Plant fitters need a hand-operated globe valve for one-inch water lines in process buildings, to shut off a branch or hold it at a reduced flow. The water carries salts and traces of cleaning agents, the rooms are damp, and pipework is sometimes hosed down. Rust, or coating shed into the water, is not acceptable. A valve is worked a few times a week, often by someone in a hurry.

The pipe carries the valve. Branches run close together, so room is short on every side. Flow is always one way, and the valve must show which. Any setting must stay where the hand leaves it. The fitter must be able to reset a weeping spindle seal with a spanner, and to replace the working parts with the valve still in the line.

The maker is a valve works with its own turning shop. It has no welding, and assembly is one bench with hand tools and a small press.

| Item | Target or limit |
|---|---|
| Yearly volume | 20,000 |
| Ends | G1 female to ISO 228-1, in line, 15 mm or more of full thread |
| Pipe joint | taper R1 pipe made up to 100 N m |
| Working pressure, shell test | 16 bar, 24 bar |
| Water | 1 to 90 °C |
| Flow area, fully open | 250 mm² or more throughout |
| Length and width | 120 mm, 70 mm at most |
| Above and below the pipe axis | 120 mm, 25 mm at most, in any setting |
| Mass | 0.7 kg at most |
| Shut to open | 8 turns at most |
| Torque to shut at 16 bar | 3 N m at most |
| Rough handling | 5 N m at either end of travel; 200 N down on the wheel's edge |
| Shut at 16 bar | no visible leak |

The designer's answer:

**What the pipe and the hand ask**

Water at 16 bar under a 20 mm port pushes with about 500 N, and with 562 N if it reaches the outer edge of a 21.2 mm seat. That sets the normal closing effort. The harder case is 5 N m from a hurried hand, which a screw turns into several kilonewtons. The shell sees 24 bar, the pipe ends see a taper thread being driven in, and a lean on the wheel's edge bends the stem.

Each socket has 19.3 mm of thread. An R1 pipe cut to its longest gauge limit takes up 19.1 mm (12.7 of gauge length and 6.4 for making up and a wide G1 thread). In 16.8 mm, the usual length for R1, it would bottom 2.3 mm too soon. So would an 18 mm G1 stud fitted without its 2 mm sealing ring, by 1.2 mm.

**Bringing the water up through a level seat**

A slanted stem would give a straighter passage. But a stem and wheel reaching about 100 mm, laid over at 45 degrees, would put the wheel's edge some 90 mm from the middle of the valve, where the room allows 60. So the stem stands square to the pipe and the passage makes an S. It dips under the neck, where the body reaches 21.5 mm below the axis, rises through a port in the floor of the neck, and slopes down to the outlet.

The port is 20 mm, or 314 mm². The chamber round the disc is 30.9 mm across and the disc 22.8 mm, which leaves a ring of about 340 mm². I estimate the narrowest sections of inlet and outlet at 333 and 318 mm².

Pressure comes from below the disc, so with the valve shut the packing and the bonnet gasket see only the outlet side. The price is that the stem must hold the water's thrust.

**Closing the neck**

The neck has to open for service. A bolted cover needs flanges of about 58 mm to carry its bolts outside the gasket. Two such flanges, 6 mm thick, add some 130 g to a valve that already weighs 0.58 kg, and so pass the 0.7 kg. I screw the bonnet in with M30 x 1.5 instead, under a 40 mm flange. The 22.8 mm disc passes the 28.4 mm thread core.

PTFE suits the water and its temperature, but it creeps. The 1.5 mm gasket is therefore shut in by the neck's recess, the spigot and a step under the flange. The flange stands 0.3 mm off the neck, so the gasket always takes the load and can be retightened. At 40 N m I estimate 10 kN on it. Shell pressure takes off 2.3 kN (2.4 MPa on 34.9 mm) and a hard-shut stem 3.3 kN. The 4.4 kN left on 245 mm² is 18 MPa, before any creep.

**Seven turns that stay put**

Past the disc's bevel, a lift of 6.2 mm opens a gap equal to the port's area. The stroke is 10.5 mm, which a 1.5 mm pitch covers in seven turns. Tr 10 x 2 would be quicker, but its nut has an 8 mm bore, and the 8 mm shank has to pass through it from below. Tr 10 x 1.5 leaves 8.5 mm. Its lead angle is 3 degrees (1.5 over π x 9.25), under the friction angle of greased steel, so it holds any setting.

With friction of 0.15 at thread and head, each newton of thrust costs 1.53 N mm. Balancing 562 N takes 0.9 N m, and the rest of the 3 N m is for packing and seat load. At 5 N m the thrust is 3.3 kN. The thread is shortest in its nut with the valve shut, at 12.7 mm, and carries 18 MPa there.

A yoke above the packing would keep this thread dry. It would also add a frame that straddles the packing nut and still leaves room for a spanner. I keep the thread inside the bonnet, so it runs wet, and its wear there is still open.

**Stops that spare the disc**

A disc fixed to the stem would grind round on its seat at every closing. This one swivels: its lip is rolled over the stem's head with 0.1 mm of side play and 0.2 mm of end play. Its 30-degree bevel centres it and seals metal to metal. In opening, a collar on the stem meets a cone in the bonnet, so the lip is spared the hand's force there and the stem cannot be screwed out.

**Packing that can be taken up**

Two PTFE rings, 8 x 14 x 4 mm, sit between a washer and a gland. The gland enters its chamber by 3.5 mm and has 2.4 mm of take-up, the first squeeze included, before the nut's run-out meets the bonnet's chamfered rim. The smooth shank covers the rings over the whole stroke. The nut is reached from the side, under the wheel.

**A wheel without play**

A parallel square in a cast hub needs clearance, and rattles. The stem's square tapers 6 degrees a side, and an M5 cap nut at 2 N m draws the hub onto it. The wheel is 62 mm across, so 3 N m asks 48 N from each side of the hand.

**Making 20,000 a year**

- **Body and bonnet:** investment-cast 316. The S-passage cannot be bored, and walls of 2.5 to 2.8 mm are too thin for sand casting in steel. The body's wax forms round a soluble core. Casting asks for even walls and blended junctions. Neck thread, gasket face and seat are cut in one clamping, so they share an axis. The body also carries two pierced webs, a raised flow arrow and a marking pad.
- **Stem and disc:** turned from 316 bar, the stem's cold drawn; its square is milled.
- **Gland and packing nut:** the gland is turned from 316 bar, and the nut from 304 hexagon bar that already has its flats.
- **Packing washer:** stamped from 316 sheet.
- **Gasket and rings:** parted from PTFE tube.
- **Wheel:** die-cast A380 aluminium, powder coated red. The lower die forms the windows under the lobes, so there are no slides.
- **Bought:** M5 washer, split lock washer and cap nut, all stainless.

**Putting it together**

1. Lap the disc into its seat, holding it by its boss, and keep the pair together.
2. Coat the stem's head with waterproof anti-seize paste and roll the disc's lip over it.
3. Coat the stem's thread with the same paste and screw it up into the bonnet.
4. Lay in the gasket and screw the bonnet down with the disc lifted.
5. Add packing washer, rings, gland and packing nut.
6. Fit wheel, washers and cap nut.
7. Run the stroke, set the packing, and test shell and seat.

Whether one bench can do this 20,000 times a year isn't shown; the steps, lapping above all, have to be timed before release.

**Against the brief**

| Target | Verdict |
|---|---|
| Ends | Met: 19.3 mm of thread |
| Pipe made up to 100 N m | To be tested: the longest R1 thread has room, 19.1 mm in 19.3; 2.38 mm of wall over the thread at the flats, estimated 110 MPa against a yield of 205 |
| 24 bar shell | By sum about 60 MPa in the oval outlet, taking 2.2 mm as its thinnest wall; to be tested |
| Water, 1 to 90 °C | PTFE stands the heat, but the gasket load left after hot creep has to be measured, and gasket or torque changed if it is too low; only the wheel is coated, outside the water; 316 can pit or crack in hot water with much chloride, so it is to be tested in the plant's water, as is the wheel's uncoated square on a wet stainless stem |
| Flow area | Port 314 mm²; the passages, estimated at 318 or more, to be measured |
| Length, width | Met: 114 and 62 mm |
| Above, below the axis | Met: 107.7 mm to the cap nut when open, 21.5 mm |
| Mass | Met: 0.58 kg |
| Turns | Met: 7 |
| 3 N m to shut | To be tested; estimated 2 N m with packing |
| 5 N m at the stops | Stem at most 115 MPa (66 MPa of twist on the 7.3 mm inside its flats), back seat 68 MPa open, seat 88 MPa shut (3.3 kN on 37 mm²), all under the 205 of annealed 316; the hub's square, estimated at 135 MPa against 160, to be tested |
| 200 N on the edge | Stem about 140 MPa (6.2 N m where the flats leave the hub), also under 205; wheel to be tested |
| No visible leak | To be tested |
| Setting held, flow shown | Met: 3 degrees of lead against a friction angle of 8.5 (at 0.15); raised arrow |
| Service in the line | Met for packing, gasket and bonnet; a new disc has to be lapped to the seat through the neck, to be tested |

One weak spot stays open. Stem, bonnet and disc are 316 on 316, which keeps one alloy in the water but can gall if run dry at 5 N m; they rely on the paste, the running clearance and the harder drawn bar. Water may wash the paste out, so the thread needs a cycling test at 5 N m before release. If it galls, the stem must change to a galling-resistant stainless steel.

design.py (build123d, millimetres) builds the pieces and their assembly, and ends with product, the parts list, where each made piece names the folder of its shop programs. Its other words: bodies: what moves as one, the first standing still; joints: a tree, each at 0 in the pose drawn; stops: copies that meet at the end of a range; order: each copy with the way it comes from, and how far; show: about six seconds of the product at work; stands: false if it is held, hung or bolted down; mounted: what a wall, door or bench holds; set: formed after fitting; yearly: how many are made in a year; spec: the ratings, loads, sizes and flows of such a product.

FILE: design.py
"""Stainless globe valve, DN25, PN16, G1 female ends, rising stem."""
from functools import cache
from math import cos, radians, tan

from build123d import *


EDGE = 0.4  # broken edges

# Body, in cast 316 (CF8M). Heights count from the pipe axis.
LENGTH, AXIS_HEIGHT = 114, 21.5
END_AF, END_D, END_LONG = 38, 41, 20
END_FACE_D, END_CHAMFER = 37.8, 1  # the face takes a sealing ring 33 x 39 to DIN 7603
END_CONE, END_CONE_D = 6, 24  # the taper behind each hexagon
PIPE_D, PIPE_CORE, PIPE_PITCH = 33.249, 30.3, 2.309  # G1 to ISO 228-1
PIPE_THREAD, PIPE_LEAD = 19.3, 0.2  # for the longest R1 pipe end to ISO 7-1, or an 18 mm G1 stud even without its 2 mm ring
SOCKET_DEPTH, SOCKET_CONE, THROAT_D = 21, 3.5, 19
INLET_WIDE, OUTLET_WIDE = 26, 28.5
WALL, OUTLET_WALL, CHAMBER_CORNER = 2.8, 2.5, 1.5  # both waterways keep the area of the port
# Sections of the two passages: (x, z) of the lower side, (x, z) of the upper side
INLET = [((-38, -13.5), (-38, 13.5)), ((-33, -13.5), (-33, 13.5)), ((-26, -15.5), (-27, 12.5)),
         ((-18, -19.5), (-22, 11.5)), ((-8, -21.5), (-17.5, 10.5)), ((3, -19.5), (-14.5, 10)),
         ((11, -11), (-13, 10.5)), ((13, 0), (-12.5, 12)), ((13.5, 14), (-13, 14))]
OUTLET = [((39, -13.5), (39, 13.5)), ((31, -13), (35.5, 14)), ((23.5, -9.5), (32, 15.5)),
          ((17, -3), (28, 19)), ((10.5, 5), (22, 25)), ((3, 13), (14.5, 32))]
OUTLET_BLEND, INLET_BLEND, END_BLEND = 3, 2, 3
NECK_D, NECK_BOTTOM, NECK_ROUND, NECK_TOP = 36.5, 3.5, 4, 36
FLANGE_D, COLLAR_HIGH, COLLAR_ROUND = 40, 5.5, 1.2
WEB, WEB_ROUND, WEB_BLEND = 3, 0.6, 1
UPPER_WEB, UPPER_HOLE, UPPER_HOLE_D = [(-35, 9.5), (-15, 24), (-15, 0)], (-21.3, 14.4), 5
LOWER_WEB, LOWER_HOLE, LOWER_HOLE_D = [(1, -17.5), (34, -10.5), (16, 8), (1, 8)], (17, -8.3), 6.5
RELIEF = 0.6  # of the flow arrow and the marking pad
PAD_WIDE, PAD_HIGH, PAD_CORNER, PAD_Z = 18, 10.5, 1, 12
ARROW_LONG, ARROW_SHAFT, ARROW_HEAD, ARROW_Z = 15, 2.2, (4.5, 4), 20.3
PORT_D, PORT_LEAD, SEAT_Z, SEAT_DEEP, SEAT_ANGLE = 20, 1, 8.5, 1, 30
SEAT_LAND_D, SEAT_RAISED = 25, 1
SPIGOT_D, SPIGOT_CORE, SPIGOT_PITCH = 30, 28.4, 1.5  # M30 x 1.5
SPIGOT_END, NECK_THREAD_END, MOUTH_D, MOUTH_DEEP = 26, 23.5, 30.2, 1  # the plain mouth clears the spigot's run-out

# The gasket is shut in between recess, spigot and a step under the flange, and takes all of the bonnet's 40 N m
RECESS_D, RECESS_DEEP, STEP_PLAY = 35, 2.3, 0.1
GASKET_D, GASKET_BORE, GASKET_T = 34.9, 30.1, 1.5
SEAM = 0.3  # the flange stands off the neck, so that it can be retightened

# Disc, from its underside
DISC_TIP_D, DISC_CONE, DISC_LAND = 19.6, 2.8, 1.2
DISC_BOSS_D, DISC_SHOULDER, DISC_FLOOR = 17, 6, 4
LIP_T, LIP_REACH, SOCKET_D, SWIVEL_PLAY = 1, 1.5, 12, 0.1  # free to turn on the stem's head, too close to droop

# Stem, of cold-drawn bar, from the end of its head
STEM_D = 8
HEAD_HIGH, HEAD_BEVEL = 2, 0.2  # its broad flat end holds the disc square to the seat
STOP_D, STOP_TOP, STOP_LAND = 12.5, 7.5, 0.8  # this collar meets the bonnet's back seat when the valve is open
DRIVE_D, DRIVE_PITCH, DRIVE_ANGLE, DRIVE_FROM, DRIVE_TO = 10, 1.5, 30, 13, 33  # Tr 10 x 1.5 to ISO 2904, in anti-seize paste
DRIVE_CORE, DRIVE_ROOT, DRIVE_PLAY = 8.5, 8.2, 0.15  # the bonnet's bore, the stem's root, and the running allowance of 7e
SQUARE, SQUARE_TAPER, SQUARE_SUNK = 5.8, 6, 1  # at its small end, which stays under the hub's top; the flats run out on the shank
SQUARE_LEAD_D, SQUARE_LEAD, SQUARE_CORNER = 7.4, 2, 0.8  # the lead-in for packing and wheel, and the corners in the hub
TIP_D, TIP_PITCH, TIP_LONG, TIP_LEAD = 5, 0.8, 8.2, 0.6  # M5; 2 N m draws the wheel onto the taper
STROKE, LIFT = 10.5, 7.5

# Bonnet and packing. Heights count from the pipe axis.
FLANGE_TOP = 40.5
HEX_AF, HEX_D, HEX_TOP, HEX_CONE, HEX_BLEND = 21, 23, 48.5, 1.2, 0.8
TOP_D, TOP_PITCH, TOP_THREAD_FROM = 20, 1, 54.5  # M20 x 1
BONNET_TOP, TOP_LEAD = 67.5, 0.7
POCKET_D, BACK_SEAT_D = 15, 12
SPIGOT_RUNOUT, SPIGOT_LEAD = 2.3, 1
CHAMBER_D, CHAMBER_FLOOR = 14, 55
WASHER_BORE, WASHER_D, WASHER_T = 8.3, 13.8, 1
RING_HIGH, RINGS = 4, 2  # drawn free; nut and gland squeeze them against stem and chamber, and are retightened
GLAND_BORE, GLAND_D, GLAND_COLLAR_D, GLAND_COLLAR = 8.2, 13.9, 16, 1.2
NUT_AF, NUT_BOTTOM, NUT_HIGH, NUT_HOLE, NUT_CHAMFER, NUT_INSET = 23, 60, 13.5, 10, 20, 0.2
NUT_CORE, NUT_CAP, NUT_RUNOUT = 19, 2.3, 1.5

# Handwheel, from the underside of its rim
WHEEL_Z, WHEEL_R, WHEEL_HIGH, LOBES, DRAFT = 87, 31, 14, 8, 3
# Sections of the rim: height, radius at the lobes, radius between them
SKIRT = [(0, 30, 27.5), (3.5, 29, 26.7), (6, 25.5, 24), (8.8, 19.5, 19.3), (9.5, 13, 13)]
RING_R, RING_ROUND, RIM_ROUND = 15, 1.2, 1
LOBE_HEEL, LOBE_LEAN, LOBE_OUTER, LOBE_INNER = 17, 4, 8, 4.2
LOBE_WIDE, LOBE_ROUND, LOBE_BLEND = 6.5, 2.4, 2
WINDOW_R, WINDOW_LONG, WINDOW_WIDE, WINDOW_HIGH, WINDOW_ROUND = 22.2, 15.4, 7, 10, 2.7  # edges drawn sharp, which tumbling and the coat round off
HUB_D, HUB_TOP_D, HUB_BELOW, HUB_HIGH = 16, 14, 2.5, 8
SPOKES, SPOKE_WIDE, SPOKE_HIGH = 4, 5, 4.5
OPENING_FROM, OPENING_TO, OPENING_ROUND = 8.8, 13.6, 1.5  # between the spokes

# Bought: ISO 7089 M5 washer, DIN 127 B M5 lock washer and DIN 1587 M5 cap nut
CAP_WASHER_BORE, CAP_WASHER_D, CAP_WASHER_T = 5.3, 10, 1
LOCK_BORE, LOCK_D, LOCK_T, LOCK_SLIT = 5.1, 9.2, 1.2, 0.6  # pressed flat by the cap nut
CAP_AF, CAP_HEX, CAP_DOME_D, CAP_HIGH, CAP_THREAD = 8, 4, 7.6, 10, 6

# How the screwed pieces stand about the stem, in degrees
BONNET_TURN, NUT_TURN, WHEEL_TURN, CAP_TURN = 24, 32, 10, 20

# Worked out
HALF = LENGTH / 2
SEAT_SLOPE = tan(radians(SEAT_ANGLE))
SQUARE_SLOPE = tan(radians(SQUARE_TAPER))
GASKET_FLOOR = NECK_TOP - RECESS_DEEP
STEP_Z = GASKET_FLOOR + GASKET_T
STEP_D = RECESS_D - STEP_PLAY
DISC_SHUT = SEAT_Z - SEAT_DEEP - (PORT_D - DISC_TIP_D) / 2 / SEAT_SLOPE
DISC_Z = DISC_SHUT + LIFT
DISC_D = DISC_TIP_D + 2 * DISC_CONE * SEAT_SLOPE
HEAD_D = SOCKET_D - 2 * SWIVEL_PLAY
STEM_Z = DISC_Z + DISC_FLOOR
BACK_SEAT_Z = STEM_Z + STROKE - LIFT + STOP_TOP + (STOP_D - BACK_SEAT_D) / 2
HUB_Z = WHEEL_Z - HUB_BELOW
LOCK_Z = HUB_Z + HUB_HIGH + CAP_WASHER_T
SQUARE_TOP = HUB_Z + HUB_HIGH - SQUARE_SUNK - STEM_Z
SQUARE_LONG = (STEM_D - SQUARE) / 2 / SQUARE_SLOPE
STEM_LONG = SQUARE_TOP + TIP_LONG
PACKING_Z = CHAMBER_FLOOR + WASHER_T
GLAND_Z = PACKING_Z + RINGS * RING_HIGH
GLAND_HIGH = NUT_BOTTOM + NUT_HIGH - NUT_CAP - GLAND_Z
UP = (Align.CENTER, Align.CENTER, Align.MIN)


def turned(profile, axis=Axis.Z):
    """A solid of revolution from points (radius, height) about Z, or (x, radius) about X."""
    with BuildPart() as solid:
        with BuildSketch(Plane.XZ):
            Polygon(*profile, align=None)
        revolve(axis=axis)
    return solid.part


def duct(sections, wide, wall=0.0):
    """One bent passage; with a wall, the waterway inside it."""
    with BuildPart() as passage:
        for (x0, z0), (x1, z1) in sections:
            low, high = Vector(x0, 0, z0), Vector(x1, 0, z1)
            across = high - low
            with BuildSketch(Plane((low + high) / 2, x_dir=across, z_dir=across.cross(Vector(0, 1, 0)))):
                Ellipse(across.length / 2 - wall, wide / 2 - wall)
        loft()
    return passage.part


def neck():
    with BuildPart() as pot:
        with BuildSketch(Plane.XY.offset(NECK_BOTTOM).rotated((0, 0, 90))):
            Circle(NECK_D / 2)
        extrude(amount=NECK_TOP - NECK_BOTTOM)
        fillet(pot.edges().sort_by(Axis.Z)[0], NECK_ROUND)
    return pot.part


def pipe_end():
    """The hexagon end on the +X side, solid, with its corners turned off."""
    r, back = END_D / 2, HALF - END_LONG
    with BuildPart() as end:
        add(turned([(HALF, 0), (HALF, END_FACE_D / 2), (HALF - END_CHAMFER, r), (back, r),
                    (back - END_CONE, END_CONE_D / 2), (back - END_CONE, 0)], Axis.X))
        with BuildSketch(Plane.YZ):
            RegularPolygon(END_AF / 2, 6, major_radius=False, rotation=30)
        extrude(amount=LENGTH, mode=Mode.INTERSECT)
    return end.part


def collar():
    with BuildPart() as rim:
        with BuildSketch(Plane.XY.offset(NECK_TOP)):
            Circle(FLANGE_D / 2)
        extrude(amount=-COLLAR_HIGH)
        fillet(rim.edges().sort_by(Axis.Z)[0], COLLAR_ROUND)
    return rim.part


def web(outline):
    with BuildPart() as plate:
        with BuildSketch(Plane.XZ):
            Polygon(*outline, align=None)
        extrude(amount=WEB / 2, both=True)
        fillet(plate.edges().filter_by(Plane.XZ), WEB_ROUND)
    return plate.part


@cache
def body_outside():
    """The body's outer form, solid."""
    with BuildPart() as body:
        add(neck())
        for sections, wide, blend in ((OUTLET, OUTLET_WIDE, OUTLET_BLEND), (INLET, INLET_WIDE, INLET_BLEND)):
            add(duct(sections, wide))
            fillet(body.edges(Select.NEW), blend)
        for side in (0, 180):
            add(Rot(0, 0, side) * pipe_end())
            fillet(body.edges(Select.NEW), END_BLEND)
        for outline, hole, hole_d in ((UPPER_WEB, UPPER_HOLE, UPPER_HOLE_D), (LOWER_WEB, LOWER_HOLE, LOWER_HOLE_D)):
            add(web(outline))
            fillet(body.edges(Select.NEW), WEB_BLEND)
            with BuildSketch(Plane.XZ), Locations(hole):
                Circle(hole_d / 2)
            extrude(amount=WEB, both=True, mode=Mode.SUBTRACT)
        add(collar())
        add([raised(flow_arrow()), raised(marking_pad())])
    return body.part


def raised(outline):
    """A sketch that stands in low relief on the front of the neck."""
    with BuildPart() as mark:
        with BuildSketch(Plane.XZ):
            add(outline)
        extrude(amount=NECK_D)
        Cylinder(NECK_D / 2 + RELIEF, NECK_TOP, align=UP, mode=Mode.INTERSECT)
        chamfer(mark.faces().sort_by(Axis.Y)[0].edges(), EDGE)
    return mark.part


def flow_arrow():
    tip, (head_long, head_wide) = ARROW_LONG / 2, ARROW_HEAD
    with BuildSketch() as arrow, Locations((0, ARROW_Z)):
        Polygon((tip, 0), (tip - head_long, head_wide / 2), (tip - head_long, -head_wide / 2), align=None)
        with Locations((-head_long / 2, 0)):
            Rectangle(ARROW_LONG - head_long, ARROW_SHAFT)
    return arrow.sketch


def marking_pad():
    with BuildSketch() as pad, Locations((0, PAD_Z)):
        RectangleRounded(PAD_WIDE, PAD_HIGH, PAD_CORNER)
    return pad.sketch


@cache
def waterways(stock=0.0):
    """Inlet and outlet as cast: the neck's floor parts them, and carries the seat's land."""
    r, floor = NECK_D / 2 - WALL, SEAT_Z - SEAT_RAISED
    with BuildPart() as inlet:
        add(duct(INLET, INLET_WIDE, WALL))
        add(neck(), mode=Mode.SUBTRACT)
    with BuildPart() as outlet:
        add(duct(OUTLET, OUTLET_WIDE, OUTLET_WALL))
        split(bisect_by=Plane.XY.offset(SPIGOT_END), keep=Keep.BOTTOM)
        add(turned([(0, floor), (r - CHAMBER_CORNER, floor), (r, floor + CHAMBER_CORNER), (r, SPIGOT_END - CHAMBER_CORNER),
                    (r - CHAMBER_CORNER, SPIGOT_END), (0, SPIGOT_END)]))
        Cylinder(SEAT_LAND_D / 2, SEAT_Z + stock, align=UP, mode=Mode.SUBTRACT)
    return inlet.part, outlet.part


def pipe_socket():
    lead, floor = PIPE_D / 2 + PIPE_LEAD, HALF - SOCKET_DEPTH
    return turned([(HALF, 0), (HALF, lead), (HALF - PIPE_LEAD, PIPE_D / 2), (HALF - PIPE_THREAD, PIPE_D / 2),
                   (HALF - PIPE_THREAD, PIPE_CORE / 2), (floor, PIPE_CORE / 2),
                   (floor - SOCKET_CONE, THROAT_D / 2), (floor - SOCKET_CONE, 0)], Axis.X)


def make_body():
    port = PORT_D / 2
    with BuildPart() as body:
        add(body_outside())
        add(waterways(), mode=Mode.SUBTRACT)
        with PolarLocations(0, 2):
            add(pipe_socket(), mode=Mode.SUBTRACT)
        add(turned([(0, NECK_BOTTOM - PORT_LEAD), (port - PORT_LEAD, NECK_BOTTOM - PORT_LEAD), (port, NECK_BOTTOM), (port, SEAT_Z - SEAT_DEEP),
                    (port + SEAT_DEEP * SEAT_SLOPE, SEAT_Z), (0, SEAT_Z)]), mode=Mode.SUBTRACT)
        with Locations((0, 0, NECK_TOP)):
            CounterBoreHole(SPIGOT_D / 2, RECESS_D / 2, RECESS_DEEP, NECK_TOP - NECK_THREAD_END)
            Hole(MOUTH_D / 2, RECESS_DEEP + MOUTH_DEEP)
        chamfer(body.faces().sort_by(Axis.Z)[-1].inner_wires()[0].edges(), EDGE)
    return body.part


def bonnet_hexagon():
    """The spanner flats, with rounded-off corners and a cone up to the shank."""
    with BuildPart() as hexagon:
        add(turned([(0, FLANGE_TOP), (HEX_D / 2, FLANGE_TOP), (HEX_D / 2, HEX_TOP), (TOP_D / 2, HEX_TOP + HEX_CONE), (0, HEX_TOP + HEX_CONE)]))
        with BuildSketch():
            RegularPolygon(HEX_AF / 2, 6, major_radius=False)
        extrude(amount=BONNET_TOP, mode=Mode.INTERSECT)
    return hexagon.part


def bonnet_with(profile):
    """A turned profile with the hexagon blended onto its flange."""
    with BuildPart() as bonnet:
        add(turned(profile))
        add(bonnet_hexagon())
        flange = bonnet.faces().filter_by_position(Axis.Z, FLANGE_TOP - 0.1, FLANGE_TOP + 0.1)[0]
        fillet(flange.inner_wires()[0].edges(), HEX_BLEND)
    return bonnet.part


def make_bonnet():
    spigot, flange, top, back_seat = SPIGOT_D / 2, FLANGE_D / 2, TOP_D / 2, BACK_SEAT_D / 2
    step, underside = STEP_D / 2, NECK_TOP + SEAM
    with BuildPart() as bonnet:
        add(bonnet_with([(0, SPIGOT_END), (spigot - SPIGOT_LEAD, SPIGOT_END),
                         (spigot, SPIGOT_END + SPIGOT_LEAD), (spigot, STEP_Z), (step, STEP_Z), (step, underside),
                         (flange, underside), (flange, FLANGE_TOP - EDGE), (flange - EDGE, FLANGE_TOP),
                         (top, FLANGE_TOP), (top, BONNET_TOP - TOP_LEAD), (top - TOP_LEAD, BONNET_TOP), (0, BONNET_TOP)]))
        with Locations((0, 0, BONNET_TOP)):
            CounterBoreHole(DRIVE_D / 2, CHAMBER_D / 2, BONNET_TOP - CHAMBER_FLOOR)
        add(turned([(0, SPIGOT_END), (POCKET_D / 2, SPIGOT_END), (POCKET_D / 2, BACK_SEAT_Z), (back_seat, BACK_SEAT_Z),
                    (0, BACK_SEAT_Z + back_seat)]), mode=Mode.SUBTRACT)
        chamfer(bonnet.faces().sort_by(Axis.Z)[-1].inner_wires()[0].edges(), EDGE)
    return bonnet.part


def stem_foot():
    """Points (radius, height) of the head, the stop collar and the drive thread, with a neck between each two."""
    shank, head, stop, drive, land = STEM_D / 2, HEAD_D / 2, STOP_D / 2, DRIVE_D / 2, STOP_TOP - STOP_LAND
    return [(head - HEAD_BEVEL, 0), (head, HEAD_BEVEL), (head, HEAD_HIGH), (shank, HEAD_HIGH + head - shank),
            (shank, land - (stop - shank)), (stop, land), (stop, STOP_TOP), (shank, STOP_TOP + stop - shank),
            (shank, DRIVE_FROM), (drive, DRIVE_FROM + drive - shank), (drive, DRIVE_TO - (drive - shank)), (shank, DRIVE_TO)]


def make_stem():
    shank, tip = STEM_D / 2, TIP_D / 2
    with BuildPart() as stem:
        add(turned([(0, 0), *stem_foot(), (shank, SQUARE_TOP - SQUARE_LEAD), (SQUARE_LEAD_D / 2, SQUARE_TOP), (tip, SQUARE_TOP),
                    (tip, STEM_LONG - TIP_LEAD), (tip - TIP_LEAD, STEM_LONG), (0, STEM_LONG)]))
        for side in (Plane.XZ, Plane.YZ):
            with BuildSketch(side):
                Polygon((SQUARE / 2, SQUARE_TOP), (shank, SQUARE_TOP - SQUARE_LONG), (shank, SQUARE_TOP), align=None)
                mirror(about=Plane.YZ)
            extrude(amount=shank, both=True, mode=Mode.SUBTRACT)
    return stem.part


def disc_with(lip):
    """The plug and its socket; lip: the points of the lip, from outside to inside."""
    socket, land = SOCKET_D / 2, DISC_CONE + DISC_LAND
    return turned([(0, 0), (DISC_TIP_D / 2, 0), (DISC_D / 2, DISC_CONE), (DISC_D / 2, land), (DISC_BOSS_D / 2, land),
                   (DISC_BOSS_D / 2, DISC_SHOULDER), (socket + LIP_T, DISC_SHOULDER), *lip, (socket, DISC_FLOOR), (0, DISC_FLOOR)])


def make_disc():
    """As set: the lip is rolled in at 45 degrees over the stem's head."""
    socket, root, lean = SOCKET_D / 2, DISC_FLOOR + HEAD_HIGH + SWIVEL_PLAY, LIP_T * cos(radians(45))
    return disc_with([(socket + LIP_T, root + LIP_T * tan(radians(22.5))), (socket - LIP_REACH + lean, root + LIP_REACH + lean),
                      (socket - LIP_REACH, root + LIP_REACH), (socket, root)])


def ring(bore, outside, high):
    with BuildPart() as plain:
        with BuildSketch():
            Circle(outside / 2)
            Circle(bore / 2, mode=Mode.SUBTRACT)
        extrude(amount=high)
    return plain.part


def make_gasket():
    return ring(GASKET_BORE, GASKET_D, GASKET_T)


def make_packing_washer():
    return ring(WASHER_BORE, WASHER_D, WASHER_T)


def make_packing_ring():
    return ring(STEM_D, CHAMBER_D, RING_HIGH)


def make_gland():
    bore, sleeve, rim = GLAND_BORE / 2, GLAND_D / 2, GLAND_COLLAR_D / 2
    return turned([(bore, 0), (sleeve, 0), (sleeve, GLAND_HIGH - GLAND_COLLAR), (rim, GLAND_HIGH - GLAND_COLLAR),
                   (rim, GLAND_HIGH), (bore, GLAND_HIGH)])


def chamfered_hexagon(flats, high):
    """A nut's hexagon, its corners turned off on both faces."""
    r, corner = flats / 2, flats / 2 / cos(radians(30)) + 0.1
    drop = (corner - r + NUT_INSET) * tan(radians(NUT_CHAMFER))
    with BuildPart() as nut:
        with BuildSketch():
            RegularPolygon(r, 6, major_radius=False)
        extrude(amount=high)
        add(turned([(0, 0), (r - NUT_INSET, 0), (corner, drop), (corner, high - drop), (r - NUT_INSET, high), (0, high)]), mode=Mode.INTERSECT)
    return nut.part


def make_packing_nut():
    depth = NUT_HIGH - NUT_CAP
    with BuildPart() as nut:
        add(chamfered_hexagon(NUT_AF, NUT_HIGH))
        Hole(NUT_HOLE / 2)
        with Locations(-Plane.XY):
            CounterBoreHole(NUT_CORE / 2, TOP_D / 2, depth - NUT_RUNOUT, depth)
    return nut.part


def lobe():
    """One grip of the wheel, along +X, before the window is opened under it."""
    lean = WHEEL_HIGH * tan(radians(LOBE_LEAN))
    with BuildPart() as fin:
        with BuildSketch(Plane.XZ) as side:
            Polygon((LOBE_HEEL, 0), (WHEEL_R, 0), (WHEEL_R - lean, WHEEL_HIGH), (LOBE_HEEL + lean / 2, WHEEL_HIGH), align=None)
            for corner, radius in ((-1, LOBE_OUTER), (0, LOBE_INNER)):
                fillet(side.vertices().group_by(Axis.Y)[-1].sort_by(Axis.X)[corner], radius)
        extrude(amount=LOBE_WIDE / 2, both=True)
        draft(fin.faces().filter_by(Axis.Y), Plane.XY, DRAFT)
        cheeks = fin.faces().sort_by(Axis.Y)
        fillet([e for e in cheeks[0].edges() + cheeks[-1].edges() if e.center().Z > 1], LOBE_ROUND)
    return fin.part

def window():
    """The hollow under a lobe, which breaks through the rim on both sides of it."""
    with BuildPart() as hollow:
        with BuildSketch(), Locations((WINDOW_R, 0)):
            SlotOverall(WINDOW_LONG, WINDOW_WIDE, rotation=90)
        extrude(amount=WINDOW_HIGH, taper=DRAFT)
        fillet(hollow.edges().group_by(Axis.Z)[-1], WINDOW_ROUND)
    return hollow.part

@cache
def wheel_form():
    """The wheel without its windows and its square hole: wavy rim, dished middle, lobes, spokes and hub."""
    hub_top, lean = HUB_HIGH - HUB_BELOW, tan(radians(DRAFT))
    with BuildPart() as wheel:
        for z, at_lobe, between in SKIRT:
            with BuildSketch(Plane.XY.offset(z)):
                with BuildLine():
                    points = [Vector((between, at_lobe)[k % 2], 0).rotate(Axis.Z, (k + 1) * 180 / LOBES) for k in range(2 * LOBES + 1)]
                    Spline(points, tangents=[points[0].rotate(Axis.Z, 90).normalized()] * 2, tangent_scalars=(1, 1))
                make_face()
        loft()
        with BuildSketch(Plane.XZ) as dish:
            Polygon((0, hub_top), (HUB_TOP_D / 2, hub_top), (HUB_D / 2, SPOKE_HIGH), (RING_R, SPOKE_HIGH),
                    (RING_R + (WHEEL_HIGH - SPOKE_HIGH) * lean, WHEEL_HIGH), (0, WHEEL_HIGH), align=None)
            fillet(dish.vertices().group_by(Axis.Y)[0], RIM_ROUND)
        revolve(axis=Axis.Z, mode=Mode.SUBTRACT)
        fillet(wheel.edges(Select.NEW), RING_ROUND)
        with PolarLocations(0, LOBES):
            add(lobe())
        fillet([e for e in wheel.edges(Select.NEW) if e.center().Z > 0.1], LOBE_BLEND)
        fillet(wheel.faces().sort_by(Axis.Z)[0].edges(), RIM_ROUND)
        with BuildSketch() as openings:
            Circle(OPENING_TO)
            Circle(OPENING_FROM, mode=Mode.SUBTRACT)
            with PolarLocations(RING_R / 2, SPOKES):
                Rectangle(RING_R, SPOKE_WIDE, mode=Mode.SUBTRACT)
            fillet(openings.vertices(), OPENING_ROUND)
        extrude(amount=hub_top, taper=-DRAFT, mode=Mode.SUBTRACT)
        with BuildSketch():
            Circle(HUB_D / 2)
        extrude(amount=-HUB_BELOW, taper=DRAFT)
    return wheel.part


def square_hole():
    """The tapered square through the hub, which seats on the stem's four flats."""
    with BuildPart() as hole:
        for z in (0, HUB_HIGH):
            side = SQUARE + 2 * (HUB_HIGH - SQUARE_SUNK - z) * SQUARE_SLOPE
            with BuildSketch(Plane.XY.offset(z - HUB_BELOW)):
                RectangleRounded(side, side, SQUARE_CORNER)
        loft(ruled=True)
    return hole.part


def make_handwheel():
    with BuildPart() as wheel:
        add(wheel_form())
        with PolarLocations(0, LOBES):
            add(window(), mode=Mode.SUBTRACT)
        add(square_hole(), mode=Mode.SUBTRACT)
    return wheel.part


def make_washer():
    return ring(CAP_WASHER_BORE, CAP_WASHER_D, CAP_WASHER_T)


def make_lock_washer():
    with BuildPart() as washer:
        add(ring(LOCK_BORE, LOCK_D, LOCK_T))
        Box(LOCK_SLIT, LOCK_D, LOCK_T, align=(Align.CENTER, Align.MIN, Align.MIN), mode=Mode.SUBTRACT)
    return washer.part


def make_cap_nut():
    r = CAP_DOME_D / 2
    with BuildPart() as nut:
        add(chamfered_hexagon(CAP_AF, CAP_HEX))
        with BuildSketch(Plane.XZ):
            with BuildLine():
                Polyline((0, CAP_HIGH), (0, CAP_HEX), (r, CAP_HEX), (r, CAP_HIGH - r))
                TangentArc((r, CAP_HIGH - r), (0, CAP_HIGH), tangent=(0, 1))
            make_face()
        revolve(axis=Axis.Z)
        Cylinder(TIP_D / 2, CAP_THREAD, align=UP, mode=Mode.SUBTRACT)
    return nut.part


def at(z, turn=0):
    """A place on the stem's axis, z over the pipe axis."""
    return Location((0, 0, AXIS_HEIGHT + z), (0, 0, turn))


if __name__ == "__main__":
    packing_ring = make_packing_ring()
    assembly = Compound(children=[
        at(0) * make_body(),  # Body-1
        at(GASKET_FLOOR) * make_gasket(),  # Gasket-1
        at(0, BONNET_TURN) * make_bonnet(),  # Bonnet-1
        at(DISC_Z) * make_disc(),  # Disc-1
        at(STEM_Z, WHEEL_TURN) * make_stem(),  # Stem-1
        at(CHAMBER_FLOOR) * make_packing_washer(),  # Packing washer-1
        *[at(PACKING_Z + k * RING_HIGH) * packing_ring for k in range(RINGS)],  # Packing ring
        at(GLAND_Z) * make_gland(),  # Gland-1
        at(NUT_BOTTOM, NUT_TURN) * make_packing_nut(),  # Packing nut-1
        at(WHEEL_Z, WHEEL_TURN) * make_handwheel(),  # Handwheel-1
        at(HUB_Z + HUB_HIGH) * make_washer(),  # Washer-1
        at(LOCK_Z) * make_lock_washer(),  # Lock washer-1
        at(LOCK_Z + LOCK_T, CAP_TURN) * make_cap_nut(),  # Cap nut-1
    ])

STAINLESS = "stainless steel 316"
SHUT, OPEN = -LIFT / DRIVE_PITCH * 360, (STROKE - LIFT) / DRIVE_PITCH * 360
ABOVE, BELOW = [0, 0, 1], [0, 0, -1]


def thread(male, d, pitch, z0, z1):
    return {"male": male, "d": d, "pitch": pitch, "from": [0, 0, z0], "to": [0, 0, z1]}


product = {
    "name": "Globe valve DN25 PN16",
    "yearly": 20000,
    "pieces": {
        # Body and bonnet are CF8M, solution annealed and pickled before they are turned
        "Body": {"folder": "body", "material": STAINLESS, "finish": "stainless steel", "threads": [
            thread(False, SPIGOT_D, SPIGOT_PITCH, NECK_THREAD_END, GASKET_FLOOR - MOUTH_DEEP),
            *[{"male": False, "d": PIPE_D, "pitch": PIPE_PITCH, "from": [s * HALF, 0, 0], "to": [s * (HALF - PIPE_THREAD), 0, 0]} for s in (-1, 1)]]},
        "Gasket": {"folder": "gasket", "material": "PTFE", "finish": "white plastic"},
        "Bonnet": {"folder": "bonnet", "material": STAINLESS, "finish": "stainless steel", "threads": [
            thread(True, SPIGOT_D, SPIGOT_PITCH, SPIGOT_END, STEP_Z - SPIGOT_RUNOUT),
            thread(True, TOP_D, TOP_PITCH, TOP_THREAD_FROM, BONNET_TOP),
            thread(False, DRIVE_D, DRIVE_PITCH, BACK_SEAT_Z + (BACK_SEAT_D - DRIVE_D) / 2, CHAMBER_FLOOR)]},
        "Disc": {"folder": "disc", "material": STAINLESS, "finish": "stainless steel", "set": True},
        "Stem": {"folder": "stem", "material": STAINLESS, "finish": "stainless steel", "threads": [
            thread(True, DRIVE_D, DRIVE_PITCH, DRIVE_FROM, DRIVE_TO),
            thread(True, TIP_D, TIP_PITCH, STEM_LONG - TIP_LONG + 1.5 * TIP_PITCH, STEM_LONG)]},
        "Packing washer": {"folder": "packing_washer", "material": STAINLESS, "finish": "stainless steel"},
        "Packing ring": {"folder": "packing_ring", "material": "PTFE", "finish": "white plastic"},
        "Gland": {"folder": "gland", "material": STAINLESS, "finish": "stainless steel"},
        "Packing nut": {"folder": "packing_nut", "material": "stainless steel 304", "finish": "stainless steel", "threads": [
            thread(False, TOP_D, TOP_PITCH, 0, NUT_HIGH - NUT_CAP - NUT_RUNOUT)]},
        "Handwheel": {"folder": "handwheel", "material": "aluminium A380", "finish": "#d8141c paint"},  # a powder coat
        "Washer": {"bought": "ISO7089 M5", "material": "stainless steel 304", "finish": "stainless steel"},
        "Lock washer": {"bought": "split lock washer DIN 127 B M5", "material": "stainless spring steel 301", "finish": "stainless steel"},
        "Cap nut": {"bought": "DIN1587 M5", "material": "stainless steel 304", "finish": "polished stainless steel"},
    },
    "bodies": {"housing": ["Body-1"], "spindle": ["Stem-1", "Handwheel-1", "Washer-1", "Lock washer-1", "Cap nut-1"], "plug": ["Disc-1"]},
    "joints": [
        {"name": "wheel", "type": "screw", "on": "housing", "moves": "spindle", "at": [0, 0, AXIS_HEIGHT + NECK_TOP], "axis": ABOVE,
         "pitch": DRIVE_PITCH, "range": [SHUT, OPEN]},
        # The disc also has 0.2 mm of end play on the stem's head
        {"name": "swivel", "type": "hinge", "on": "spindle", "moves": "plug", "at": [0, 0, AXIS_HEIGHT + STEM_Z], "axis": ABOVE},
    ],
    "stops": [{"joint": "wheel", "at": SHUT, "between": ["Disc-1", "Body-1"]},  # the disc is lapped in, held by its boss, before it goes on the stem
              {"joint": "wheel", "at": OPEN, "between": ["Stem-1", "Bonnet-1"]}],
    "order": [
        {"put": ["Body-1"]},
        {"put": ["Gasket-1"], "from": ABOVE, "travel": 10},
        {"group": "trim", "steps": [
            {"put": ["Stem-1"]},
            {"put": ["Disc-1"], "from": BELOW, "travel": 15},
            {"put": ["Bonnet-1"], "from": ABOVE, "travel": 85}]},
        {"put": ["@trim"], "from": ABOVE, "travel": 35},
        {"put": ["Packing washer-1"], "from": ABOVE, "travel": 55},
        *[{"put": [f"Packing ring-{k + 1}"], "from": ABOVE, "travel": 55} for k in range(RINGS)],
        {"put": ["Gland-1"], "from": ABOVE, "travel": 45},
        {"put": ["Packing nut-1"], "from": ABOVE, "travel": 45},
        {"put": ["Handwheel-1"], "from": ABOVE, "travel": 25},
        *[{"put": [copy], "from": ABOVE, "travel": 15} for copy in ("Washer-1", "Lock washer-1", "Cap nut-1")],
    ],
    "show": [{"move": {"wheel": SHUT}, "seconds": 2.5}, {"move": {"wheel": OPEN}, "seconds": 3}, {"move": {"wheel": 0}, "seconds": 1}],
    "stands": False,
    "mounted": ["Body-1"],
    "spec": {
        "size": [LENGTH, 2 * WHEEL_R, None],
        "grams": 584,
        "mates": [["Body-1", "G1"]],
        "flows": [{"of": "water", "bar": 16, "in": [5 - HALF, 0, AXIS_HEIGHT], "out": [HALF - 5, 0, AXIS_HEIGHT],
                   "open": {"wheel": OPEN}, "shut": {"wheel": SHUT}, "bore": PORT_D}],
        "loads": [{"in": "Body-1", "bar": 16}, {"joint": "wheel", "newton_metres": 5}, {"on": "Handwheel-1", "newtons": 200, "way": BELOW}],
    },
}
